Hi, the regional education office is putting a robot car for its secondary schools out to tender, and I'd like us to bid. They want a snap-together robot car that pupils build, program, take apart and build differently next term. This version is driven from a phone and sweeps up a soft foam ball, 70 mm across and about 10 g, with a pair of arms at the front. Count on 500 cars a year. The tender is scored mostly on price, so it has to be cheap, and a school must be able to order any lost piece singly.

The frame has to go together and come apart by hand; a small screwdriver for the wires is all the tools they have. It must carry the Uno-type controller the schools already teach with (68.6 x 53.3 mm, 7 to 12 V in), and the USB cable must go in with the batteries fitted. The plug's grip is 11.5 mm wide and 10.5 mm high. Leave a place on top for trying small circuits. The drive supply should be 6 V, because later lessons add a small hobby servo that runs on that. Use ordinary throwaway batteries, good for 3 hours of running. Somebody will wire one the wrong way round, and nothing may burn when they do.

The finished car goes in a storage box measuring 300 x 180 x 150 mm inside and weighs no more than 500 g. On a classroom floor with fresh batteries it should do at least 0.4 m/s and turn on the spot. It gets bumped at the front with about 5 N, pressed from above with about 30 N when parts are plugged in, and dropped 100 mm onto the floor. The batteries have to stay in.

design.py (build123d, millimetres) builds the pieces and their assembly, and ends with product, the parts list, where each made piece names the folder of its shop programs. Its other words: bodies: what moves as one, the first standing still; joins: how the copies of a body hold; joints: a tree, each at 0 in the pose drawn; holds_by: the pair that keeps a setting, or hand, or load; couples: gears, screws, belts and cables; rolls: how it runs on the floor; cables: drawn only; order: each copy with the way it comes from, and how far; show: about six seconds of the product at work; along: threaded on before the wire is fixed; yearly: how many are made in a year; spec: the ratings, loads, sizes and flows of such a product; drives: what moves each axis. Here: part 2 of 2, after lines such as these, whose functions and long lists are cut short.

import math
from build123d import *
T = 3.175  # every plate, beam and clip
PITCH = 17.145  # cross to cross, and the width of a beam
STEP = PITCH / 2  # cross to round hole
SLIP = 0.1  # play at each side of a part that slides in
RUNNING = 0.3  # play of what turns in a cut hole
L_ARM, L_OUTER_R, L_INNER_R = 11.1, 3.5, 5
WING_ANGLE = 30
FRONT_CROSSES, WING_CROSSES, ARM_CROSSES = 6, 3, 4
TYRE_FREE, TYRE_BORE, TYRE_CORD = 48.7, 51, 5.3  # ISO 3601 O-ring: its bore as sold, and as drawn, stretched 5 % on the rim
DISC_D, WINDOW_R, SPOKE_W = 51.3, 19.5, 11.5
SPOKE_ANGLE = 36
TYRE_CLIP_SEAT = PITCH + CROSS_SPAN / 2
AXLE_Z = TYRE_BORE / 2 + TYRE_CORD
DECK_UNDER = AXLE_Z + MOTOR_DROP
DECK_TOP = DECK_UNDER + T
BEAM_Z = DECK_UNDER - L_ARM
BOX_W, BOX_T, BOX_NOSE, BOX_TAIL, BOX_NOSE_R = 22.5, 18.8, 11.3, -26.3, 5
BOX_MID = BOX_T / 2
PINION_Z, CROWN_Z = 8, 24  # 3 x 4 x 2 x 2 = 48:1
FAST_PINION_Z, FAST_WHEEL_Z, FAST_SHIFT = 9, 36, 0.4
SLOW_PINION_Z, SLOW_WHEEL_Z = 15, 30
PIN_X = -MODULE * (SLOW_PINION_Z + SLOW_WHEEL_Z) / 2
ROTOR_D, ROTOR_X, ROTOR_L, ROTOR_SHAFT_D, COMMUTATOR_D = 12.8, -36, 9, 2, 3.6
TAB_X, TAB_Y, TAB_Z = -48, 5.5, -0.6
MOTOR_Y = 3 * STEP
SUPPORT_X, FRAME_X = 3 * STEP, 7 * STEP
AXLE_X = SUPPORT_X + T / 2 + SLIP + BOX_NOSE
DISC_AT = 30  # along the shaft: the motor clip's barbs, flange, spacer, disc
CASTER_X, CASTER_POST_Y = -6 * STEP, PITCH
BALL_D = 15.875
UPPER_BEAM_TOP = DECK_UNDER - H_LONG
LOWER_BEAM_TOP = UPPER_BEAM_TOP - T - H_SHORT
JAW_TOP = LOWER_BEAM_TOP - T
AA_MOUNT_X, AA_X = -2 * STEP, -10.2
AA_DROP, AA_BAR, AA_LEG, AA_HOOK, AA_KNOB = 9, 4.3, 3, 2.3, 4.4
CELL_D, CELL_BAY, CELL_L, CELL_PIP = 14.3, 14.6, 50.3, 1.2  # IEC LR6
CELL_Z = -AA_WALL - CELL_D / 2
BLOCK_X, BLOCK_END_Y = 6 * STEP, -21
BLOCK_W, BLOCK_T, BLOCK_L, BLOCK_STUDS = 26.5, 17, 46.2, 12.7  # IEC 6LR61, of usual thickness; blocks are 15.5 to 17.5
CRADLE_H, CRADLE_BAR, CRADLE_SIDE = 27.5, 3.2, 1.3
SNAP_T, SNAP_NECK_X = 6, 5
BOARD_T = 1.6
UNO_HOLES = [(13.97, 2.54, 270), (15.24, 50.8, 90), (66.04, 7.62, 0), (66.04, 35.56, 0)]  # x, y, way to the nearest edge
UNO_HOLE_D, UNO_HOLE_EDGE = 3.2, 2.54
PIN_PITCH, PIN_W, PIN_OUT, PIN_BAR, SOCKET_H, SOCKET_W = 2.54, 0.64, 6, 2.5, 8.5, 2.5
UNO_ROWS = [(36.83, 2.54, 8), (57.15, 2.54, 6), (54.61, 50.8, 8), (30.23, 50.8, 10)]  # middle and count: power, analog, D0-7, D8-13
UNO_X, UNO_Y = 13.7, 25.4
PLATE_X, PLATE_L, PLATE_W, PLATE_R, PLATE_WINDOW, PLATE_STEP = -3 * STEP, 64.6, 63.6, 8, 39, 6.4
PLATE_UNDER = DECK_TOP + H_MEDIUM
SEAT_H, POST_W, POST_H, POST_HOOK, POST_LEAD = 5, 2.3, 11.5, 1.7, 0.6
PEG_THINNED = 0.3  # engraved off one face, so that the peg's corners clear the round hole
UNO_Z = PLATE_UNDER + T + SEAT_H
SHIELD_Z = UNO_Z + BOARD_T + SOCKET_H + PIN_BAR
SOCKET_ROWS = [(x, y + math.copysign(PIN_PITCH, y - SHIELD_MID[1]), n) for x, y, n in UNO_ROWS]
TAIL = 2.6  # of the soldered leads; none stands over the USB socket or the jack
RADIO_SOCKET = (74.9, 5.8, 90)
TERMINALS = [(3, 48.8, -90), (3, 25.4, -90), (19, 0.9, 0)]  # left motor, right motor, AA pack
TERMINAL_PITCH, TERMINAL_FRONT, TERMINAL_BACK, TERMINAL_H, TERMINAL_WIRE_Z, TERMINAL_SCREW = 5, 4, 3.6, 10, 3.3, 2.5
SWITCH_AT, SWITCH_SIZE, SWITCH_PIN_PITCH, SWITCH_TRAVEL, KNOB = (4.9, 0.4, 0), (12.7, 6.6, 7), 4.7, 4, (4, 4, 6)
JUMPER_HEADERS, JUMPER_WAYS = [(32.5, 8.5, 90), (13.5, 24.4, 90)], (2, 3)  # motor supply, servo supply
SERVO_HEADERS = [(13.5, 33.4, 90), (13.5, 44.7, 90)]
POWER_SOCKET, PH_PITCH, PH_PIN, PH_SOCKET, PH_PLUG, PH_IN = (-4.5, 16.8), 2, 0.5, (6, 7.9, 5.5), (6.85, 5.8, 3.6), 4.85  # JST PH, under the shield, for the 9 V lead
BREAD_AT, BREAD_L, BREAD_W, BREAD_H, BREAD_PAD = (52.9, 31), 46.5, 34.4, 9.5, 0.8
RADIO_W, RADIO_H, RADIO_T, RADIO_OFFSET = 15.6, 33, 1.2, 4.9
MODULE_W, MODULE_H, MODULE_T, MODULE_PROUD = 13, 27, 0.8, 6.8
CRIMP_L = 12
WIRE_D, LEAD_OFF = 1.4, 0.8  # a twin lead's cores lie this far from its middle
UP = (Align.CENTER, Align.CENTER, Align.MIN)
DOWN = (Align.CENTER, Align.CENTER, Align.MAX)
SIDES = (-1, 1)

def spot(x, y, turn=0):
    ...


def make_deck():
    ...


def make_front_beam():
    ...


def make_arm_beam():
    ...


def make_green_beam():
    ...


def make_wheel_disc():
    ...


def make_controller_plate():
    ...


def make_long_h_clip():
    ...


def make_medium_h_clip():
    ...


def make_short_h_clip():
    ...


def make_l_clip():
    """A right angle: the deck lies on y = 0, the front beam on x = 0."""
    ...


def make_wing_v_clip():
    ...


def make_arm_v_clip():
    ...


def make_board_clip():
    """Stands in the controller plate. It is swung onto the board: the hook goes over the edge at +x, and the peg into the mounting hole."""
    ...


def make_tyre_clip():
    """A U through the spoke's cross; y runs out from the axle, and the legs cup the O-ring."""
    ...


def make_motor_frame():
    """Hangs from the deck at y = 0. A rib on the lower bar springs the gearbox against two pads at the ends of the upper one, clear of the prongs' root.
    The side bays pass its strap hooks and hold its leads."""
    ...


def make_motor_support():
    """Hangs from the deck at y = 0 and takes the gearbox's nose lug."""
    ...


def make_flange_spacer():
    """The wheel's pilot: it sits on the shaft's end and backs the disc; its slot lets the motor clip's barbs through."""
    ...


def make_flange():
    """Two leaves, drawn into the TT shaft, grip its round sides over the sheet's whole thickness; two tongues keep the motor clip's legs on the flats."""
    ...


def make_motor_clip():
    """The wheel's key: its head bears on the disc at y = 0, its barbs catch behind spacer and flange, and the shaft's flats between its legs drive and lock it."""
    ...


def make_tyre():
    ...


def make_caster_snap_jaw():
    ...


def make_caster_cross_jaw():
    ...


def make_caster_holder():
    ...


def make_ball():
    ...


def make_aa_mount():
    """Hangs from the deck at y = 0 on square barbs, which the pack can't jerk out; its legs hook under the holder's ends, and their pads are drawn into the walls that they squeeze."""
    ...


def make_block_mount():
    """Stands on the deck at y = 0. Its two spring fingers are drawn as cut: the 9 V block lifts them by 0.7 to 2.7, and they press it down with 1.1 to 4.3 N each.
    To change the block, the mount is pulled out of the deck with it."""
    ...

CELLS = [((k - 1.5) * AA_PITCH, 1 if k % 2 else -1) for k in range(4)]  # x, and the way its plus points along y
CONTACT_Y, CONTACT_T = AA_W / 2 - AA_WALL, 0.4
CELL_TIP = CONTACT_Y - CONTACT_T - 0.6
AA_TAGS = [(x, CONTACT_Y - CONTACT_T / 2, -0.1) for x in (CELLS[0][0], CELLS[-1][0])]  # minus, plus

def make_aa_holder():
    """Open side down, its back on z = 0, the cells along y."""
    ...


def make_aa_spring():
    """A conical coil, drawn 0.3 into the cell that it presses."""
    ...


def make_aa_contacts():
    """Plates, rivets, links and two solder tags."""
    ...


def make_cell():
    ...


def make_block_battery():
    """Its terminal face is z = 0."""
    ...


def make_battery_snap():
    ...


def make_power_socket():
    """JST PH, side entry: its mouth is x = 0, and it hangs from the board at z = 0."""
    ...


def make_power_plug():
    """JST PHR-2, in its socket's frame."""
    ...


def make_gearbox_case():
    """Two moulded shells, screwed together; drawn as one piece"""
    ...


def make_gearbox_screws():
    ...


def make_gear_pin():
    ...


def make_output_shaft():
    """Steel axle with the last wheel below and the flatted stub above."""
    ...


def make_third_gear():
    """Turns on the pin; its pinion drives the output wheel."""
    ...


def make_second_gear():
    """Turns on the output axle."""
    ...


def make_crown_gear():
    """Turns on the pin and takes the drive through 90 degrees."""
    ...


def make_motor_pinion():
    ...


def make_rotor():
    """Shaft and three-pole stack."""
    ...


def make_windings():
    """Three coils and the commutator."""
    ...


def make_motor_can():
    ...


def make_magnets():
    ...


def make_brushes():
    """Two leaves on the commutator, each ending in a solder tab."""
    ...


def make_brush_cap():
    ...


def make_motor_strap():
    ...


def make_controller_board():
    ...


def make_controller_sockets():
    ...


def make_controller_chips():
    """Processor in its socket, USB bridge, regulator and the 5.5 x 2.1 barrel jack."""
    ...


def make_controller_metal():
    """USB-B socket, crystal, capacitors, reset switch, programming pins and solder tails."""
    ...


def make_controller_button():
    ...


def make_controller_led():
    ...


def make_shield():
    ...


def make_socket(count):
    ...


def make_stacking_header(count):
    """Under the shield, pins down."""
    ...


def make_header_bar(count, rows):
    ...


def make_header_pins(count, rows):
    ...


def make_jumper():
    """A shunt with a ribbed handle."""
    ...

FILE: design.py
def make_terminal_housing():
    """Two poles; the wires come from -y."""
    with BuildPart() as housing:
        with BuildSketch(Plane.YZ):
            Polygon((-TERMINAL_FRONT, 0), (TERMINAL_BACK, 0), (TERMINAL_BACK, 6.4), (TERMINAL_BACK - 0.8, 6.6), (TERMINAL_BACK - 1, TERMINAL_H), (1.4 - TERMINAL_FRONT, TERMINAL_H), (-TERMINAL_FRONT, 6.4), align=None)
        extrude(amount=TERMINAL_PITCH, both=True)
        with GridLocations(TERMINAL_PITCH, 0, 2, 1):
            with Locations((0, -TERMINAL_FRONT, 1.2)):
                Box(3.8, TERMINAL_FRONT + 2.4, 5.2, align=(Align.CENTER, Align.MIN, Align.MIN), mode=Mode.SUBTRACT)
            with Locations((0, 0, 6)):
                Cylinder(1.9, TERMINAL_H, align=UP, mode=Mode.SUBTRACT)
            Cylinder(0.5, 4, mode=Mode.SUBTRACT)
        with Locations(*[(side * TERMINAL_PITCH, TERMINAL_BACK - 0.9) for side in SIDES]):
            Box(0.8, 0.6, 6.4, align=UP, mode=Mode.SUBTRACT)  # grooves that link blocks in a row
        with Locations(Location((0, TERMINAL_BACK, 3.5), (90, 0, 0))):
            Cylinder(0.8, 0.4, mode=Mode.SUBTRACT)  # dimple
    return housing.part


def make_terminal_clamps():
    """Tapped cages on solder pins."""
    with BuildPart() as clamps:
        with GridLocations(TERMINAL_PITCH, 0, 2, 1):
            with Locations((0, 0, 1.2)):
                Box(3.8, 4.8, 5.2, align=UP)
                Cylinder(0.5, 1.2 + TAIL, align=DOWN)
            with Locations((0, 0, TERMINAL_WIRE_Z - PIN_W / 2)):
                Box(2.8, 6, 2, align=UP, mode=Mode.SUBTRACT)
                Cylinder(TERMINAL_SCREW / 2, 4, align=UP, mode=Mode.SUBTRACT)
    return clamps.part


def make_terminal_screw():
    """Its tip is z = 0."""
    with BuildPart() as screw:
        Cylinder(TERMINAL_SCREW / 2, 3.4, align=UP)
        with Locations((0, 0, 3.4)):
            Cylinder(1.8, 1.6, align=UP)
        with Locations((0, 0, 5)):
            Box(4, 0.6, 1.4, mode=Mode.SUBTRACT)
    return screw.part


def make_crimp_plug():
    """The end of a motor lead; its pin points to +y."""
    with BuildPart() as plug:
        Box(PIN_PITCH, CRIMP_L, PIN_PITCH, align=(Align.CENTER, Align.MAX, Align.CENTER))
        Box(PIN_W, PIN_OUT, PIN_W, align=(Align.CENTER, Align.MIN, Align.CENTER))
        with Locations((0, -CRIMP_L / 2, PIN_PITCH / 2)):
            Box(1.5, 4, 0.8, mode=Mode.SUBTRACT)  # window of the latch
    return plug.part


def make_switch_body():
    length, width, height = SWITCH_SIZE
    with BuildPart() as body:
        Box(*SWITCH_SIZE, align=UP)
        with Locations((0, 0, height)):
            Box(KNOB[0] + SWITCH_TRAVEL, KNOB[1] + 2 * SLIP, 2, align=DOWN, mode=Mode.SUBTRACT)
        with Locations(*[(x * length / 3, side * width / 2, height / 2) for x in SIDES for side in SIDES]):
            Box(2.4, 0.8, 1.6, mode=Mode.SUBTRACT)  # windows of the steel frame
        with BuildSketch(*[Plane.XZ.offset(side * width / 2) for side in SIDES]):  # the frame ends in a notch, above the insulating base
            SlotOverall(height + 1.6, 1.8, rotation=90)
            Rectangle(length, 3)
        extrude(amount=0.4, both=True, mode=Mode.SUBTRACT)
        with GridLocations(SWITCH_PIN_PITCH, 0, 3, 1):
            Box(1.2, 0.4, TAIL, align=DOWN)
    return body.part


def make_switch_knob():
    with BuildPart() as knob:
        with Locations((SWITCH_TRAVEL / 2, 0, SWITCH_SIZE[2] - 1.9)):
            Box(*KNOB[:2], KNOB[2] + 1.9, align=UP)
    return knob.part


def make_breadboard():
    """170 points on the 2.54 grid."""
    with BuildPart() as bread:
        Box(BREAD_L, BREAD_W, BREAD_H, align=UP)
        fillet(bread.edges().filter_by(Axis.Z), 0.6)
        with Locations((BREAD_L / 2, 0)):
            Box(3.2, 4, 6, align=UP)  # dovetail for the next board
        with Locations((-BREAD_L / 2, 0)):
            Box(3.2, 4.2, 6.2, align=UP, mode=Mode.SUBTRACT)
        with BuildSketch(Plane.XY.offset(BREAD_H)):
            Rectangle(BREAD_L - 13, 2.4)
            with GridLocations(BREAD_L - 7, 0, 2, 1):
                Circle(1.8)
            with Locations(*[(0, side * 3.5 * PIN_PITCH) for side in SIDES]):
                with GridLocations(PIN_PITCH, PIN_PITCH, 17, 5):
                    Rectangle(1.2, 1.2)
        extrude(amount=-3, mode=Mode.SUBTRACT)
    return bread.part


def make_breadboard_pad():
    with BuildPart() as pad:
        Box(BREAD_L - 0.4, BREAD_W - 0.4, BREAD_PAD, align=UP)
    return pad.part


# The radio stands on its socket's top, z = 0, with its board toward -y.
RADIO_PIN_Z = 1.3


def make_radio_board():
    with BuildPart() as board:
        with Locations((0, -RADIO_OFFSET - RADIO_T / 2, -0.2)):
            Box(RADIO_W, RADIO_T, RADIO_H, align=UP)
        with Locations((0, PIN_BAR / 2 - RADIO_OFFSET, RADIO_PIN_Z)):
            Box(6 * PIN_PITCH, PIN_BAR, PIN_BAR)
        add(make_radio_pins(), mode=Mode.SUBTRACT)
    return board.part


def make_radio_pins():
    with BuildPart() as pins:
        with GridLocations(PIN_PITCH, 0, 6, 1):
            with Locations((0, PIN_W / 2, RADIO_PIN_Z)):
                Box(PIN_W, RADIO_OFFSET + RADIO_T + 1.2, PIN_W, align=(Align.CENTER, Align.MAX, Align.CENTER))
            with Locations((0, 0, RADIO_PIN_Z)):
                Box(PIN_W, PIN_W, RADIO_PIN_Z + PIN_OUT, align=DOWN)
    return pins.part


def make_radio_module():
    """The aerial end stands proud of the carrier board."""
    with BuildPart() as module:
        with Locations((0, MODULE_T / 2 - RADIO_OFFSET, RADIO_H + MODULE_PROUD - 0.2)):
            Box(MODULE_W, MODULE_T, MODULE_H, align=DOWN)
            with Locations((0, MODULE_T, -15)):
                Box(6, MODULE_T, 6)
    return module.part


def make_radio_sleeve():
    depth, film = RADIO_T + 2 * MODULE_T, 0.25
    with BuildPart() as sleeve:
        with BuildSketch(Plane.XY.offset(3)):
            with Locations((0, depth / 2 - RADIO_OFFSET - RADIO_T)):
                RectangleRounded(RADIO_W + 2 * film, depth + 2 * film, 0.4)
                Rectangle(RADIO_W, depth, mode=Mode.SUBTRACT)
        extrude(amount=RADIO_H - 5)
        with Locations(Location((0, 0, RADIO_H + 9.5), (90, 0, 0))):
            Cylinder(14, 4 * RADIO_OFFSET, mode=Mode.SUBTRACT)  # the film draws in as it shrinks
    return sleeve.part


# ---- Where things stand


def place(origin, x_dir=(1, 0, 0), y_dir=(0, 1, 0)):
    """The piece's origin and the ways of its x and y."""
    return Plane(origin, x_dir=x_dir, z_dir=Vector(x_dir).cross(Vector(y_dir))).location


def on(location, *point):
    return (location * Pos(*point)).position


X, Y, Z = Vector(1, 0, 0), Vector(0, 1, 0), Vector(0, 0, 1)
BEAM_BACK = -7 * STEP - L_ARM
MOTORS = [Plane((AXLE_X, side * (MOTOR_Y - BOX_MID), AXLE_Z), x_dir=-X, z_dir=Y * side).location for side in SIDES]
HUBS = [motor * Rot(0, 0, SPOKE_ANGLE) for motor in MOTORS]
TYRE_CLIPS = [hub * Rot(0, 0, 90 * k) * place((0, 0, DISC_AT), Z, X) for hub in HUBS for k in range(4)]
WING_WAY = {side: Vector(-math.sin(math.radians(WING_ANGLE)), side * math.cos(math.radians(WING_ANGLE)), 0) for side in SIDES}
WING_FRONT = {side: WING_WAY[side].cross(Z) * -side for side in SIDES}
WING_APEX = {side: Vector(BEAM_BACK - T, side * (FRONT_CROSSES - 2) * STEP, BEAM_Z) for side in SIDES}
ARM_APEX = {side: WING_APEX[side] + WING_WAY[side] * (WING_CROSSES - 1) * PITCH + WING_FRONT[side] * T for side in SIDES}
WING_MID = {side: WING_APEX[side] + WING_WAY[side] * WING_CROSSES * STEP for side in SIDES}
BALL_AT = (CASTER_X, 0, BALL_D / 2)
AA_HOLDER = Pos(AA_X, 0, DECK_UNDER - AA_DROP)
BLOCK = place((BLOCK_X, BLOCK_END_Y, DECK_TOP + CRADLE_BAR + BLOCK_T / 2), X, Z)
UNO = Location((UNO_X, UNO_Y, UNO_Z), (0, 0, 180))
SHIELD = Location((UNO_X, UNO_Y, SHIELD_Z), (0, 0, 180))
SHIELD_TOP = SHIELD * Pos(0, 0, BOARD_T)
RADIO = SHIELD_TOP * spot(*RADIO_SOCKET) * Pos(0, 0, SOCKET_H)
BOARD_CLIPS = [UNO * spot(*hole) * place((0, -PEG_THINNED / 2, -SEAT_H), X, Z) for hole in UNO_HOLES]
POWER = SHIELD * spot(*POWER_SOCKET)
POLES = [SHIELD_TOP * spot(*at) * Pos(side * TERMINAL_PITCH / 2, 0, TERMINAL_WIRE_Z) for at in TERMINALS for side in SIDES]
CRIMPS = [pole * Pos(0, -TERMINAL_FRONT - 0.2, 0) for pole in POLES[:4]]
TABS = [[on(motor, TAB_X, side * TAB_Y, TAB_Z) for side in SIDES] for motor in MOTORS]

if __name__ == "__main__":
    green_beam, arm_beam, l_clip = make_green_beam(), make_arm_beam(), make_l_clip()
    long_h, medium_h, short_h = make_long_h_clip(), make_medium_h_clip(), make_short_h_clip()
    tyre_clip, flange, board_clip, cell, jumper, crimp_plug = make_tyre_clip(), make_flange(), make_board_clip(), make_cell(), make_jumper(), make_crimp_plug()
    sockets = {count: make_socket(count) for count in (6, 8, 10)}
    headers = {count: make_stacking_header(count) for count in (6, 8, 10)}

    def copies(piece, places):
        return [at * piece for at in places]

    assembly = Compound(children=[
        Pos(0, 0, DECK_TOP - T / 2) * make_deck(),  # Deck-1
        *copies(l_clip, [place((BEAM_BACK, side * 3 * STEP, DECK_UNDER), X, Z) for side in SIDES]),  # L clip
        place((BEAM_BACK - T / 2, 0, BEAM_Z), Y, Z) * make_front_beam(),  # Front beam-1
        *copies(make_wing_v_clip(), [place(WING_APEX[side], Y * side, -X) for side in SIDES]),  # Wing V clip
        *copies(green_beam, [place(WING_MID[side] + WING_FRONT[side] * T / 2, WING_WAY[side], Z) for side in SIDES]),  # Green beam
        *copies(make_arm_v_clip(), [place(ARM_APEX[side], -X, Y * side) for side in SIDES]),  # Arm V clip
        *copies(arm_beam, [place(ARM_APEX[side] - Vector(ARM_CROSSES * STEP, side * T / 2, 0), X, Z) for side in SIDES]),  # Arm beam
        *copies(long_h, [place((CASTER_X, side * CASTER_POST_Y, UPPER_BEAM_TOP), Y, Z) for side in SIDES]),  # Long H clip
        *copies(green_beam, [place((CASTER_X, 0, top - T / 2), Y, -X) for top in (UPPER_BEAM_TOP, LOWER_BEAM_TOP)]),  # Green beam
        *copies(short_h, [place((CASTER_X, side * CASTER_POST_Y, LOWER_BEAM_TOP), X, Z) for side in SIDES]),  # Short H clip
        place((CASTER_X, 0, JAW_TOP), X, Z) * make_caster_snap_jaw(),  # Caster snap jaw-1
        place((CASTER_X, 0, JAW_TOP), Y, Z) * make_caster_cross_jaw(),  # Caster cross jaw-1
        Pos(CASTER_X, 0, JAW_TOP - T / 2) * make_caster_holder(),  # Caster holder-1
        Pos(BALL_AT) * make_ball(),  # Ball-1
        *copies(make_motor_frame(), [place((FRAME_X, side * MOTOR_Y, DECK_UNDER), Y, Z) for side in SIDES]),  # Motor frame
        *copies(make_motor_support(), [place((SUPPORT_X, side * MOTOR_Y, DECK_UNDER), Y, Z) for side in SIDES]),  # Motor support
        *copies(make_gearbox_case(), MOTORS),  # Gearbox case
        *copies(make_gearbox_screws(), MOTORS),  # Gearbox screws
        *copies(make_gear_pin(), MOTORS),  # Gear pin
        *copies(make_output_shaft(), HUBS),  # Output shaft
        *copies(make_third_gear(), [motor * Pos(PIN_X, 0, 0) for motor in MOTORS]),  # Third gear
        *copies(make_second_gear(), MOTORS),  # Second gear
        *copies(make_crown_gear(), [motor * Pos(PIN_X, 0, 0) for motor in MOTORS]),  # Crown gear
        *copies(make_motor_pinion(), MOTORS),  # Motor pinion
        *copies(make_rotor(), MOTORS),  # Rotor
        *copies(make_windings(), MOTORS),  # Windings
        *copies(make_motor_can(), MOTORS),  # Motor can
        *copies(make_magnets(), MOTORS),  # Magnets
        *copies(make_brushes(), MOTORS),  # Brushes
        *copies(make_brush_cap(), MOTORS),  # Brush cap
        *copies(make_motor_strap(), MOTORS),  # Motor strap
        *copies(make_flange_spacer(), [hub * Pos(0, 0, DISC_AT - T) for hub in HUBS]),  # Flange spacer
        *copies(flange, [hub * Pos(0, 0, DISC_AT - 2 * T) for hub in HUBS]),  # Flange
        *copies(make_wheel_disc(), [hub * Pos(0, 0, DISC_AT) for hub in HUBS]),  # Wheel disc
        *copies(make_tyre(), [hub * Pos(0, 0, DISC_AT) for hub in HUBS]),  # Tyre
        *copies(tyre_clip, TYRE_CLIPS),  # Tyre clip
        *copies(make_motor_clip(), [hub * place((0, 0, DISC_AT + T / 2), X, Z) for hub in HUBS]),  # Motor clip
        place((AA_MOUNT_X, 0, DECK_UNDER), Y, Z) * make_aa_mount(),  # AA mount-1
        AA_HOLDER * make_aa_holder(),  # AA holder-1
        AA_HOLDER * make_aa_contacts(),  # AA contacts-1
        *copies(make_aa_spring(), [AA_HOLDER * Location((x, plus * (CONTACT_T - CONTACT_Y), CELL_Z), (-90 * plus, 0, 0)) for x, plus in CELLS]),  # AA spring
        *copies(cell, [AA_HOLDER * Location((x, plus * (CELL_TIP - CELL_L), CELL_Z), (-90 * plus, 0, 0)) for x, plus in CELLS]),  # AA cell
        place((BLOCK_X, 0, DECK_TOP), X, Z) * make_block_mount(),  # 9V mount-1
        BLOCK * make_block_battery(),  # 9V battery-1
        BLOCK * make_battery_snap(),  # Battery snap-1
        POWER * make_power_plug(),  # Power plug-1
        *copies(medium_h, [place((PLATE_X + side * 3 * STEP, 0, DECK_TOP), Y, Z) for side in SIDES] + [place((PLATE_X, side * 3 * STEP, DECK_TOP), X, Z) for side in SIDES]),  # Medium H clip
        Pos(PLATE_X, 0, PLATE_UNDER + T / 2) * make_controller_plate(),  # Controller plate-1
        *copies(board_clip, BOARD_CLIPS),  # Board clip
        UNO * make_controller_board(),  # Controller board-1
        UNO * make_controller_sockets(),  # Controller sockets-1
        UNO * make_controller_chips(),  # Controller chips-1
        UNO * make_controller_metal(),  # Controller metal-1
        UNO * make_controller_button(),  # Controller button-1
        UNO * make_controller_led(),  # Controller LED-1
        SHIELD * make_shield(),  # Shield-1
        POWER * make_power_socket(),  # Power socket-1
        *copies(headers[6], [SHIELD * spot(x, y) for x, y, count in UNO_ROWS if count == 6]),  # Stacking header 6
        *copies(headers[8], [SHIELD * spot(x, y) for x, y, count in UNO_ROWS if count == 8]),  # Stacking header 8
        *copies(headers[10], [SHIELD * spot(x, y) for x, y, count in UNO_ROWS if count == 10]),  # Stacking header 10
        *copies(sockets[6], [SHIELD_TOP * spot(x, y) for x, y, count in SOCKET_ROWS if count == 6] + [SHIELD_TOP * spot(*RADIO_SOCKET)]),  # Socket 6
        *copies(sockets[8], [SHIELD_TOP * spot(x, y) for x, y, count in SOCKET_ROWS if count == 8]),  # Socket 8
        *copies(sockets[10], [SHIELD_TOP * spot(x, y) for x, y, count in SOCKET_ROWS if count == 10]),  # Socket 10
        SHIELD_TOP * spot(*JUMPER_HEADERS[0]) * make_header_bar(JUMPER_WAYS[0], 1),  # Two-way header bar-1
        SHIELD_TOP * spot(*JUMPER_HEADERS[0]) * make_header_pins(JUMPER_WAYS[0], 1),  # Two-way header pins-1
        SHIELD_TOP * spot(*JUMPER_HEADERS[1]) * make_header_bar(JUMPER_WAYS[1], 1),  # Jumper header bar-1
        SHIELD_TOP * spot(*JUMPER_HEADERS[1]) * make_header_pins(JUMPER_WAYS[1], 1),  # Jumper header pins-1
        *copies(make_header_bar(3, 2), [SHIELD_TOP * spot(*at) for at in SERVO_HEADERS]),  # Servo header bar
        *copies(make_header_pins(3, 2), [SHIELD_TOP * spot(*at) for at in SERVO_HEADERS]),  # Servo header pins
        SHIELD_TOP * spot(*JUMPER_HEADERS[0]) * Pos(0, 0, PIN_BAR) * jumper,  # Yellow jumper-1
        SHIELD_TOP * spot(*JUMPER_HEADERS[1]) * Pos(-PIN_PITCH / 2, 0, PIN_BAR) * jumper,  # Red jumper-1
        *copies(make_terminal_housing(), [SHIELD_TOP * spot(*at) for at in TERMINALS]),  # Terminal housing
        *copies(make_terminal_clamps(), [SHIELD_TOP * spot(*at) for at in TERMINALS]),  # Terminal clamps
        *copies(make_terminal_screw(), [pole * Pos(0, 0, PIN_W / 2) for pole in POLES]),  # Terminal screw
        *copies(crimp_plug, CRIMPS),  # Crimp plug
        SHIELD_TOP * spot(*SWITCH_AT) * make_switch_body(),  # Switch body-1
        SHIELD_TOP * spot(*SWITCH_AT) * make_switch_knob(),  # Switch knob-1
        SHIELD_TOP * spot(*BREAD_AT) * make_breadboard_pad(),  # Breadboard pad-1
        SHIELD_TOP * Pos(*BREAD_AT, BREAD_PAD) * make_breadboard(),  # Breadboard-1
        RADIO * make_radio_board(),  # Radio board-1
        RADIO * make_radio_pins(),  # Radio pins-1
        RADIO * make_radio_module(),  # Radio module-1
        RADIO * make_radio_sleeve(),  # Radio sleeve-1
    ])

RED, GREEN, WHITE, BLACK = "#e60f30 plastic", "#12931c plastic", "#f5f1f1 plastic", "#1f1f22 plastic"
GEARMOTOR = "TT gear motor with 48:1 gearbox, 3-6 V, 200 rpm, 1 A stalled, shaft on one side"
VOLTS, STALL_TORQUE, STALL_AMPS, IDLE_AMPS, FREE_SPEED = 6, 0.078, 1, 0.16, 1200  # the bare gearmotor: V, N m, A, A, degrees a second
MOTOR_OHMS, BRIDGE_OHMS, PACK_OHMS = VOLTS / STALL_AMPS, 0.5, 0.75  # the pack with its fuse, MOSFET, switch and leads
LOOP_OHMS = MOTOR_OHMS + BRIDGE_OHMS + 2 * PACK_OHMS  # both motors draw on the one pack
WHEEL_PEAK = round(STALL_TORQUE * (VOLTS / LOOP_OHMS - IDLE_AMPS) / (STALL_AMPS - IDLE_AMPS), 3)
WHEEL_SPEED = round(FREE_SPEED * (VOLTS - IDLE_AMPS * LOOP_OHMS) / (VOLTS - IDLE_AMPS * MOTOR_OHMS), -1)
CONTROLLER = "Uno R3 controller board, ATmega328P, 7-12 V"
RADIO_UNIT = "Bluetooth 4.0 serial module HM-10 on carrier board, 5 V"
HOLDER_UNIT = "battery holder 4 x AA, flat, 6 V, with ribs that keep reversed cells off the plus contacts"
TERMINAL_UNIT = "screw terminal KF126-2P, 5 mm pitch, 10 A"
SWITCH_UNIT = "slide switch SPDT, 12.7 x 6.6, 4 mm travel, 3 A"
BREAD_UNIT = "mini breadboard, 170 points, self-adhesive"


def cut_piece(folder, finish=WHITE):
    """Clips and mounts are white acetal; plates, beams and wheels are coloured acrylic."""
    return {"folder": folder, "material": "acetal (POM)" if finish == WHITE else "acrylic", "finish": finish}


def bought(name, material, finish, grams, **more):
    return {"bought": name, "material": material, "finish": finish, "grams": grams, **more}


def terminal_thread(male, x, start, end):
    return {"male": male, "d": TERMINAL_SCREW, "pitch": 0.45, "from": [x, 0, start], "to": [x, 0, end]}


def named(piece, *numbers):
    return [f"{piece}-{n}" for n in numbers]


def lead(colour, *points):
    """A hook-up wire through points on the chassis, heading at each from the one before to the one after."""
    points = [Vector(p) for p in points]
    ways = [((p - a).normalized() if a != p else Vector()) + ((b - p).normalized() if b != p else Vector()) for a, p, b in zip([points[0], *points], points, [*points[1:], points[-1]])]
    return {"d": WIRE_D, "finish": f"{colour} plastic", "through": [["chassis", [round(v, 2) for v in p], [round(v, 3) for v in way.normalized()]] for p, way in zip(points, ways)]}


def to_tab(motor, tab):
    """A motor lead lies along the gearbox, through the frame's side bay, which relieves the solder joint."""
    return [on(MOTORS[motor], x, SIDES[tab] * TAB_Y, -WIRE_D / 2 - RUNNING) for x in (-9, -17, -26, -38)] + [TABS[motor][tab]]


def put(names, way=None, travel=20):
    names = [names] if isinstance(names, str) else names
    return {"put": names, "from": [round(v, 4) for v in way], "travel": travel} if way else {"put": names}


GEARMOTOR_PARTS = ["Gearbox case", "Gearbox screws", "Gear pin", "Output shaft", "Third gear", "Second gear", "Crown gear", "Motor pinion", "Rotor", "Windings", "Motor can", "Magnets", "Brushes", "Brush cap", "Motor strap"]
CONTROLLER_PARTS = [f"Controller {part}-1" for part in ("board", "sockets", "chips", "metal", "button", "LED")]
STACKING = ["Stacking header 6-1", "Stacking header 8-1", "Stacking header 8-2", "Stacking header 10-1"]
PIN_HEADERS = [[f"{kind} header bar-{k}", f"{kind} header pins-{k}"] for kind, k in (("Two-way", 1), ("Jumper", 1), ("Servo", 1), ("Servo", 2))]
SOCKETS = ["Socket 6-1", "Socket 6-2", "Socket 8-1", "Socket 8-2", "Socket 10-1"]

bodies, joints, couples, drives, joins = {"chassis": []}, [], [], [], []
drive_steps, wheel_steps, arm_steps = [], [], []
for n, side, hand in ((1, -1, "left"), (2, 1, "right")):
    clips, out = named("Tyre clip", *range(4 * n - 3, 4 * n + 1)), Y * side
    bodies[f"{hand} wheel"] = [f"{piece}-{n}" for piece in ("Output shaft", "Flange spacer", "Flange", "Wheel disc", "Tyre", "Motor clip")] + clips
    bodies.update({f"{hand} {gear} gear": [f"{gear.title()} gear-{n}"] for gear in ("third", "second", "crown")})
    bodies[f"{hand} rotor"] = [f"{piece}-{n}" for piece in ("Rotor", "Windings", "Motor pinion")]
    for part, at, axis in (("wheel", (0, 0, BOX_T), -Y), ("third gear", (PIN_X, 0, 5), -Y), ("second gear", (0, 0, BOX_MID), -Y), ("crown gear", (PIN_X, 0, 14), -Y), ("rotor", (ROTOR_X, 0, BOX_MID), -X)):
        joints.append({"name": f"{hand} {part}", "type": "hinge", "on": "chassis", "moves": f"{hand} {part}", "at": on(MOTORS[n - 1], *at), "axis": axis})
    for follows, drive, ratio, pair in (("third gear", "wheel", -SLOW_WHEEL_Z / SLOW_PINION_Z, ("Third gear", "Output shaft")), ("second gear", "third gear", -SLOW_WHEEL_Z / SLOW_PINION_Z, ("Second gear", "Third gear")),
                                        ("crown gear", "second gear", -FAST_WHEEL_Z / FAST_PINION_Z, ("Crown gear", "Second gear")), ("rotor", "crown gear", -side * CROWN_Z / PINION_Z, ("Motor pinion", "Crown gear"))):
        couples.append({"follows": f"{hand} {follows}", "drive": f"{hand} {drive}", "ratio": ratio, "between": [f"{piece}-{n}" for piece in pair], "unit": True})
    drives.append({"joint": f"{hand} wheel", "by": [f"Motor can-{n}", f"Rotor-{n}"], "rated": 0.02, "peak": WHEEL_PEAK, "speed": WHEEL_SPEED})  # 0.055 N m and 187 rpm behind pack and bridge

    wing, arm = f"Green beam-{n}", f"Arm beam-{n}"
    snaps = {f"L clip-{n}": ["Deck-1", "Front beam-1"], f"Wing V clip-{n}": ["Front beam-1", wing], f"Arm V clip-{n}": [wing, arm],
             f"Long H clip-{n}": ["Deck-1", "Green beam-3"], f"Short H clip-{n}": ["Green beam-3", "Green beam-4"],
             f"Medium H clip-{n}": ["Deck-1", "Controller plate-1"], f"Medium H clip-{n + 2}": ["Deck-1", "Controller plate-1"],
             f"Motor frame-{n}": ["Deck-1"], f"Motor support-{n}": ["Deck-1"], f"Tyre-{n}": clips, f"Wheel disc-{n}": clips, f"Motor clip-{n}": [f"Flange-{n}"]}
    joins += [[clip, plate, "snap"] for clip, plates in snaps.items() for plate in plates]  # a tyre clip is sprung round the rim and has no barb there
    joins += [[f"Gearbox case-{n}", f"Motor frame-{n}", "press"], [f"Flange-{n}", f"Output shaft-{n}", "press"], [f"Tyre-{n}", f"Wheel disc-{n}", "press"]]  # the tyre is stretched on

    drive_steps += [{"group": f"{hand} drive", "steps": [put([f"{part}-{n}" for part in GEARMOTOR_PARTS]), put(f"Motor frame-{n}", X, 40), put(f"Motor support-{n}", -X, 12)]}, put(f"@{hand} drive", -Z, 40)]
    rims = [at * Pos(0, (TYRE_CLIP_SEAT + DISC_D / 2) / 2, 0) for at in TYRE_CLIPS[4 * n - 4:4 * n]]  # each clip is hooked through its cross and swung round the rim
    swung = [{**put(clip, out), "turn": {"at": rim.position, "axis": rim.z_axis.direction, "angle": 90}} for clip, rim in zip(clips, rims)]
    wheel_steps += [{"group": f"{hand} wheel", "steps": [put(f"Wheel disc-{n}"), *swung, put(f"Tyre-{n}", out), put(f"Motor clip-{n}", out), put(f"Flange spacer-{n}", -out), put(f"Flange-{n}", -out)]},
                    put(f"@{hand} wheel", out)]
    arm_steps += [{"group": f"{hand} arm", "steps": [put(arm), put(f"Arm V clip-{n}", out)]},
                  {"group": f"{hand} wing", "steps": [put(wing), put(f"Wing V clip-{n}", -WING_FRONT[side]), put(f"@{hand} arm", WING_FRONT[side])]},
                  put(f"@{hand} wing", -X)]

board_clip_steps = [{**put(f"Board clip-{n}", at.x_axis.direction), "turn": {"at": on(at, UNO_HOLE_EDGE - POST_HOOK + POST_LEAD, SEAT_H + BOARD_T, 0), "axis": at.z_axis.direction, "angle": 40}}
                    for n, at in enumerate(BOARD_CLIPS, 1)]

joins += [["AA mount-1", "Deck-1", "snap"], ["9V mount-1", "Deck-1", "snap"], ["Caster snap jaw-1", "Green beam-4", "snap"]]
joins += [["AA mount-1", "AA holder-1", "press"]]  # held by sprung legs
joins += [["9V mount-1", "9V battery-1", "clamp"]]
joins += [["Battery snap-1", "9V battery-1", "press"], ["Power plug-1", "Power socket-1", "press"]]  # press studs and a plug's spring contacts

joins += [["AA holder-1", cell_copy, "snap"] for cell_copy in named("AA cell", 1, 2, 3, 4)]
joins += [[clip, "Controller plate-1", "snap"] for clip in named("Board clip", 1, 2, 3, 4)]
joins += [[part, "Controller board-1", "solder"] for part in CONTROLLER_PARTS[1:] if "button" not in part]
joins += [["Radio module-1", "Radio board-1", "solder"], ["Radio pins-1", "Radio board-1", "solder"], ["Breadboard pad-1", "Breadboard-1", "glue"]]
joins += [["Ball-1", "Caster snap jaw-1", "snap"], ["Ball-1", "Caster cross jaw-1", "snap"]]  # sprung in, and then free to roll
joins += [["Radio sleeve-1", "Radio board-1", "glue"]]  # shrunk on by heat
joins += [[part, "Shield-1", "solder"] for part in STACKING + SOCKETS + [pins for _, pins in PIN_HEADERS] + named("Terminal clamps", 1, 2, 3) + ["Switch body-1", "Power socket-1"]]
joins += [[header, "Controller sockets-1", "press"] for header in STACKING]  # pins in spring contacts
joins += [[*header, "press"] for header in PIN_HEADERS]
joins += [["Yellow jumper-1", "Two-way header pins-1", "press"], ["Red jumper-1", "Jumper header pins-1", "press"], ["Radio pins-1", "Socket 6-2", "press"]]  # pins in spring contacts
joins += [["Breadboard pad-1", "Shield-1", "glue"]]

product = {
    "name": "Snap-together Arduino robot car with sweeper arms",
    "yearly": 500,
    "pieces": {
        "Deck": cut_piece("deck", RED),
        "Front beam": cut_piece("front_beam", RED),
        "Arm beam": cut_piece("arm_beam", RED),
        "Green beam": cut_piece("green_beam", GREEN),
        "Wheel disc": cut_piece("wheel_disc", RED),
        "Controller plate": cut_piece("controller_plate"),
        "L clip": cut_piece("l_clip"),
        "Wing V clip": cut_piece("wing_v_clip"),
        "Arm V clip": cut_piece("arm_v_clip"),
        "Long H clip": cut_piece("long_h_clip"),
        "Medium H clip": cut_piece("medium_h_clip"),
        "Short H clip": cut_piece("short_h_clip"),
        "Board clip": cut_piece("board_clip"),
        "Tyre clip": cut_piece("tyre_clip"),
        "Motor clip": cut_piece("motor_clip"),
        "Motor frame": cut_piece("motor_frame"),
        "Motor support": cut_piece("motor_support"),
        "Flange": cut_piece("flange"),
        "Flange spacer": cut_piece("flange_spacer"),
        "Caster snap jaw": cut_piece("caster_snap_jaw"),
        "Caster cross jaw": cut_piece("caster_cross_jaw"),
        "Caster holder": cut_piece("caster_holder"),
        "AA mount": cut_piece("aa_mount"),
        "9V mount": cut_piece("block_mount"),
        "Shield": {"folder": "shield", "material": "FR4", "finish": "black"},
        "Tyre": {"bought": f"ORING {TYRE_FREE}x{TYRE_CORD}", "material": "rubber NBR", "finish": "black rubber"},
        "Ball": {"bought": f"BALL {BALL_D}", "finish": "chrome"},
        "Gearbox case": bought(GEARMOTOR, "ABS", BLACK, 7),
        "Gearbox screws": bought(GEARMOTOR, "steel", "blackened steel", 0.7),
        "Gear pin": bought(GEARMOTOR, "steel", "steel", 0.4),
        "Output shaft": bought(GEARMOTOR, "acetal on a steel axle", WHITE, 1.5),
        "Third gear": bought(GEARMOTOR, "acetal", WHITE, 0.7),
        "Second gear": bought(GEARMOTOR, "acetal", WHITE, 1),
        "Crown gear": bought(GEARMOTOR, "acetal", WHITE, 0.3),
        "Motor pinion": bought(GEARMOTOR, "acetal", WHITE, 0.1),
        "Rotor": bought(GEARMOTOR, "steel", "steel", 4.5),
        "Windings": bought(GEARMOTOR, "copper", "copper", 2.2),
        "Motor can": bought(GEARMOTOR, "steel", "zinc steel", 5.4),
        "Magnets": bought(GEARMOTOR, "ferrite", "dark grey", 4.6),
        "Brushes": bought(GEARMOTOR, "phosphor bronze", "brass", 0.1),
        "Brush cap": bought(GEARMOTOR, "nylon", BLACK, 0.9),
        "Motor strap": bought(GEARMOTOR, "PVC", "clear", 0.4, flexible=True),
        "AA holder": bought(HOLDER_UNIT, "PP", BLACK, 10),
        "AA contacts": bought(HOLDER_UNIT, "brass, nickel plated", "nickel", 2),
        "AA spring": bought(HOLDER_UNIT, "spring steel", "nickel", 0.15, flexible=True),
        "AA cell": {"bought": "CELL AA", "finish": "nickel", "grams": 23},
        "9V battery": bought("PP3 alkaline battery, 9 V, 550 mAh", "steel case with cells", "#b9bcc6 paint", 46),
        "Battery snap": bought("9 V battery snap with leads", "PVC", BLACK, 2.4),
        "Power plug": bought("JST PHR-2 plug, 2 mm pitch, keyed, 2 A", "bronze in PA66", BLACK, 0.1),
        "Power socket": bought("JST S2B-PH-SM4-TB socket, 2 mm pitch, side entry, 2 A", "brass in PA6T", BLACK, 0.3),
        "Controller board": bought(CONTROLLER, "FR4", "#22231f paint", 11),
        "Controller sockets": bought(CONTROLLER, "PBT", "#f0cf10 plastic", 3),
        "Controller chips": bought(CONTROLLER, "epoxy and PBT", BLACK, 6),
        "Controller metal": bought(CONTROLLER, "brass, nickel plated", "nickel", 5),
        "Controller button": bought(CONTROLLER, "nylon", "#8a4030 plastic", 0.02),
        "Controller LED": bought(CONTROLLER, "epoxy", "#40ff40 plastic", 0.01),
        **{f"Stacking header {count}": bought(f"pin header 1x{count}, 2.54 mm pitch, straight, 3 A", "brass in PBT", BLACK, 0.06 * count) for count in (6, 8, 10)},
        **{f"Socket {count}": bought(f"socket strip, {count} ways on 2.54 mm, clipped tails, 3 A", "bronze in PBT", BLACK, 0.07 * count) for count in (6, 8, 10)},
        "Two-way header bar": bought("pin header 1x2, 2.54 mm pitch, straight, 3 A", "PBT", BLACK, 0.04),
        "Two-way header pins": bought("pin header 1x2, 2.54 mm pitch, straight, 3 A", "brass", "gold", 0.08),
        "Jumper header bar": bought("pin header 1x3, 2.54 mm pitch, straight, 3 A", "PBT", BLACK, 0.06),
        "Jumper header pins": bought("pin header 1x3, 2.54 mm pitch, straight, 3 A", "brass", "gold", 0.12),
        "Servo header bar": bought("pin header 2x3, 2.54 mm pitch, straight, 3 A", "PBT", BLACK, 0.12),
        "Servo header pins": bought("pin header 2x3, 2.54 mm pitch, straight, 3 A", "brass", "gold", 0.24),
        "Yellow jumper": bought("jumper 2.54 mm with handle, yellow, 3 A", "bronze in PBT", "#f7a80a plastic", 0.15),
        "Red jumper": bought("jumper 2.54 mm with handle, red, 3 A", "bronze in PBT", RED, 0.15),
        "Terminal housing": bought(TERMINAL_UNIT, "PA66", "#2fa07c plastic", 0.5),
        "Terminal clamps": bought(TERMINAL_UNIT, "brass, tinned", "tin", 0.8, threads=[terminal_thread(False, side * TERMINAL_PITCH / 2, 5, 6.4) for side in SIDES]),
        "Terminal screw": bought(TERMINAL_UNIT, "steel", "zinc steel", 0.2, threads=[terminal_thread(True, 0, 0, 3.4)]),
        "Crimp plug": bought("crimp pin in single housing, 2.54 mm, 3 A", "brass in PA66", BLACK, 0.15),
        "Switch body": bought(SWITCH_UNIT, "steel", "zinc steel", 1.5),
        "Switch knob": bought(SWITCH_UNIT, "acetal", BLACK, 0.2),
        "Breadboard": bought(BREAD_UNIT, "ABS", "#ee3a3a plastic", 13),
        "Breadboard pad": bought(BREAD_UNIT, "foam tape", WHITE, 0.3),
        "Radio board": bought(RADIO_UNIT, "FR4", "#5c5d62 paint", 1.8),
        "Radio pins": bought(RADIO_UNIT, "brass", "tin", 0.3),
        "Radio module": bought(RADIO_UNIT, "FR4", "#10609c paint", 0.8),
        "Radio sleeve": bought(RADIO_UNIT, "PVC", "clear", 0.3),
    },
    "bodies": {**bodies, "ball": ["Ball-1"], "switch knob": ["Switch knob-1"]},
    "joins": joins,
    "joints": joints + [
        {"name": "caster", "type": "ball", "on": "chassis", "moves": "ball", "at": BALL_AT, "axis": -Y},
        {"name": "power switch", "type": "slide", "on": "chassis", "moves": "switch knob", "at": on(SHIELD_TOP * spot(*SWITCH_AT), 0, 0, SWITCH_SIZE[2]), "axis": X, "range": [0, SWITCH_TRAVEL], "holds_by": ["Switch body-1", "Switch knob-1"]},
    ],
    "couples": couples,
    "drives": drives,
    # Supply rails and what hangs on them:
    #   6 V, 2.2 A: four AA cells > side terminal > 2.5 A resettable fuse > MOSFET that blocks a reversed pack > slide switch (the stop: it cuts both drives, the servos and the 9 V rail)
    #     > yellow jumper > MX1919 dual MOSFET bridge, 2 to 9.6 V with no logic supply, 1.5 A and 0.5 ohm a bridge: two stalled motors draw 0.75 A each and leave 0.6 W in it
    #     > 1.1 A resettable fuse > red jumper > the four servo ports, which have their own 220 uF
    #   9 V, 0.1 A: block battery > snap lead > keyed plug under the shield > 0.5 A fuse, reverse diode and a MOSFET that the slide switch turns on > the controller's VIN
    #   5 V, 0.07 A: the controller's regulator > processor and radio socket; no motor or servo hangs on it. Grounds meet at the stacking headers.
    #   left motor: bridge 2 (D4, speed D5) > left rear terminal > red and black lead; right motor: bridge 1 (D7, speed D6) > middle rear terminal
    #   radio: D2 and D3 through its socket. There is no brake, encoder or fan. All leads are 24 AWG, 3 A, and keep out of the USB plug's way.
    "cables": [
        # left motor
        lead("red", on(CRIMPS[1], 0, -CRIMP_L, 0), (35, -21.5, 87.5), (47, -25, 82.5), (54, -30.5, 76), (54, -35.5, 70), (45, -38, 65), (32, -38, 60.5), (16, -37.5, 58),
             (5, -30, 58), (3, -21, 58.5), (7, -14, 57.5), (8.5, -10.5, 53), (10, -9.5, 47.5), (15.5, -8.5, 42.5), (32, -10, 38.5), *to_tab(0, 0)),
        lead("black", on(CRIMPS[0], 0, -CRIMP_L, 0), (33, -26, 88), (41, -27, 85), (49.5, -31, 78.5), (52, -34, 68.5), (44, -35.5, 62), (31, -35, 59.5),
             (18, -34.5, 57.5), (3, -32, 56), (-1, -23, 58), (4.5, -12, 59.5), (8, -7.5, 53), (10, -6.5, 47), (15.5, -5.5, 43), (26, -6.5, 39), (35, -11, 29), *to_tab(0, 1)),
        # right motor
        lead("red", on(CRIMPS[3], 0, -CRIMP_L, 0), (35, 1.5, 88.5), (42, -1.5, 85), (42, -3, 78.5), (36, -3, 73.5), (31, -2, 68), (28.5, 1, 63), (26.5, 5.5, 58.5), (25.5, 7.5, 53),
             (27, 7, 46), (35, 10, 39), *to_tab(1, 1)),
        lead("black", on(CRIMPS[2], 0, -CRIMP_L, 0), (35, -3, 88), (41.7, -4, 84.7), (41.7, -4.8, 77.8), (36.3, -4.8, 72.8), (32.5, -3.5, 67), (30, 1, 61.5), (27.5, 7, 57.5),
             (25.5, 10, 53), (26, 10, 45), (34, 13, 30), *to_tab(1, 0)),
        # AA pack, arching over the USB plug
        lead("red", on(AA_HOLDER, *AA_TAGS[1]), (12, 22.5, 45), (11, 5, 44), (13, -14, 42), (10.5, -23, 45), (10.5, -25.5, 51), (14.5, -26, 57), (19, -25, 65),
             (20.5, -24, 73), (20.3, -23.5, 81), (20.5, -18.5, 85.8), (20.5, -8, 86), (20.5, 5, 86), (20.5, 18, 86), (17.5, 31, 86.5), (9, 38.5, 87.5), (0.5, 37.5, 88.5), (-2.8, 31.5, 88.7), POLES[4].position),
        lead("black", on(AA_HOLDER, *AA_TAGS[0]), (-29.5, 24, 45), (-17, 18, 46.5), (-5, 11, 45), (2, -12, 43), (6.5, -22, 44.5), (8, -26, 51), (12, -27, 56.5),
             (19, -27, 64), (22, -25, 72), (22, -24, 80.5), (22.1, -18.5, 85.8), (22.1, -8, 86), (22.1, 5, 86), (22.1, 18, 86), (18.5, 32.5, 86), (7, 40.5, 87), (-5, 39, 88.5),
             (-7.8, 32, 88.7), POLES[5].position),
        # 9 V block
        lead("red", on(BLOCK, SNAP_NECK_X - LEAD_OFF, 10, 2.5), (56.4, -23.4, 76), (59, -22.8, 78.7), (63, -21.3, 79), (67, -18.5, 76), (69.5, -14, 70.5), (71.5, -2, 66), (71.5, 15, 66), (66, 27, 69),
             (54, 28.5, 74), (41, 21, 78), (32, 12, 80.5), (26, 9.6, 81), on(POWER, PH_IN - PH_PLUG[0], -PH_PITCH / 2, -PH_SOCKET[2] / 2)),
        lead("black", on(BLOCK, SNAP_NECK_X + LEAD_OFF, 10, 2.5), (58, -23.9, 75.7), (60.5, -24, 78), (64.5, -22.6, 78.2), (68.5, -19.5, 75.5), (71.2, -14.5, 70.5), (73.2, -2, 66), (73.2, 15.5, 66), (67, 28.5, 69),
             (54, 30, 75.5), (41.5, 19.5, 80), (32.5, 10.3, 80.5), (26, 7.6, 81), on(POWER, PH_IN - PH_PLUG[0], PH_PITCH / 2, -PH_SOCKET[2] / 2)),
    ],
    "rolls": {"along": [-1, 0, 0], "wheels": [["left wheel", "Tyre-1"], ["right wheel", "Tyre-2"], ["caster.turn", "Ball-1"]]},
    "order": [  # the leads are laid in as their parts go on
        put("Deck-1"),
        *drive_steps,
        {"group": "AA pack", "steps": [put(["AA holder-1", "AA contacts-1", *named("AA spring", 1, 2, 3, 4)]), *[put(cell_copy, -Z) for cell_copy in named("AA cell", 1, 2, 3, 4)], put("AA mount-1", -X, 35)]},
        put("@AA pack", -Z, 30),
        {"group": "caster", "steps": [put("Caster snap jaw-1"), put("Ball-1", -Z), put("Caster cross jaw-1", Z, 30), put("Caster holder-1", Z), put("Green beam-4", Z),
                                      put(named("Short H clip", 1, 2), Z), put("Green beam-3", Z), put(named("Long H clip", 1, 2), Z)]},
        put("@caster", -Z, 40),
        *wheel_steps,
        put(named("L clip", 1, 2), -Z, 8),
        put("Front beam-1", -X),
        *arm_steps,
        put(named("Medium H clip", 1, 2, 3, 4), Z),
        # the plate goes on at the bench: finger and thumb squeeze it onto each clip's post, so that no force passes through the board
        {"group": "controller", "steps": [put(CONTROLLER_PARTS), *board_clip_steps, put("Controller plate-1", -Z)]},
        put("@controller", Z),
        {"group": "shield", "steps": [
            put("Shield-1"), put("Power socket-1", -Z), put(STACKING, -Z), put(SOCKETS, Z),
            *[put(header, Z) for header in PIN_HEADERS],
            *[put([f"Terminal housing-{k}", f"Terminal clamps-{k}", *named("Terminal screw", 2 * k - 1, 2 * k)], Z) for k in (1, 2, 3)],
            put(["Switch body-1", "Switch knob-1"], Z), put(["Yellow jumper-1", "Red jumper-1"], Z), put(["Breadboard pad-1", "Breadboard-1"], Z)]},
        put("@shield", Z, 30),
        put(named("Crimp plug", 1, 2, 3, 4), X, 10),
        put("Power plug-1", X, 12),
        {"group": "9V pack", "steps": [put("9V battery-1"), put("9V mount-1", Y, 35), put("Battery snap-1", -Y, 10)]},
        put("@9V pack", Z, 40),
        put([f"Radio {part}-1" for part in ("board", "pins", "module", "sleeve")], Z),
    ],
    "show": [{"move": {"power switch": SWITCH_TRAVEL}, "seconds": 0.4}, {"move": {"power switch": 0}, "seconds": 0.4}, {"move": {"roll": 300}, "seconds": 2.2}, {"move": {"roll": 150}, "seconds": 1.2}, {"move": {"roll": 400}, "seconds": 1.8}],
    "spec": {"grams": 415, "size": [256, 158, 133], "volts": VOLTS, "watts": 3, "run_hours": 3,  # mass, power and running time are estimates
             "loads": [{"joint": f"{hand} wheel", "newton_metres": STALL_TORQUE} for hand in ("left", "right")]
             + [{"on": "Front beam-1", "newtons": 5, "way": [1, 0, 0]}, {"on": "Breadboard-1", "newtons": 30, "way": [0, 0, -1]}]},  # the gearmotors' full stall torque and its push; a hand seating the shield
}
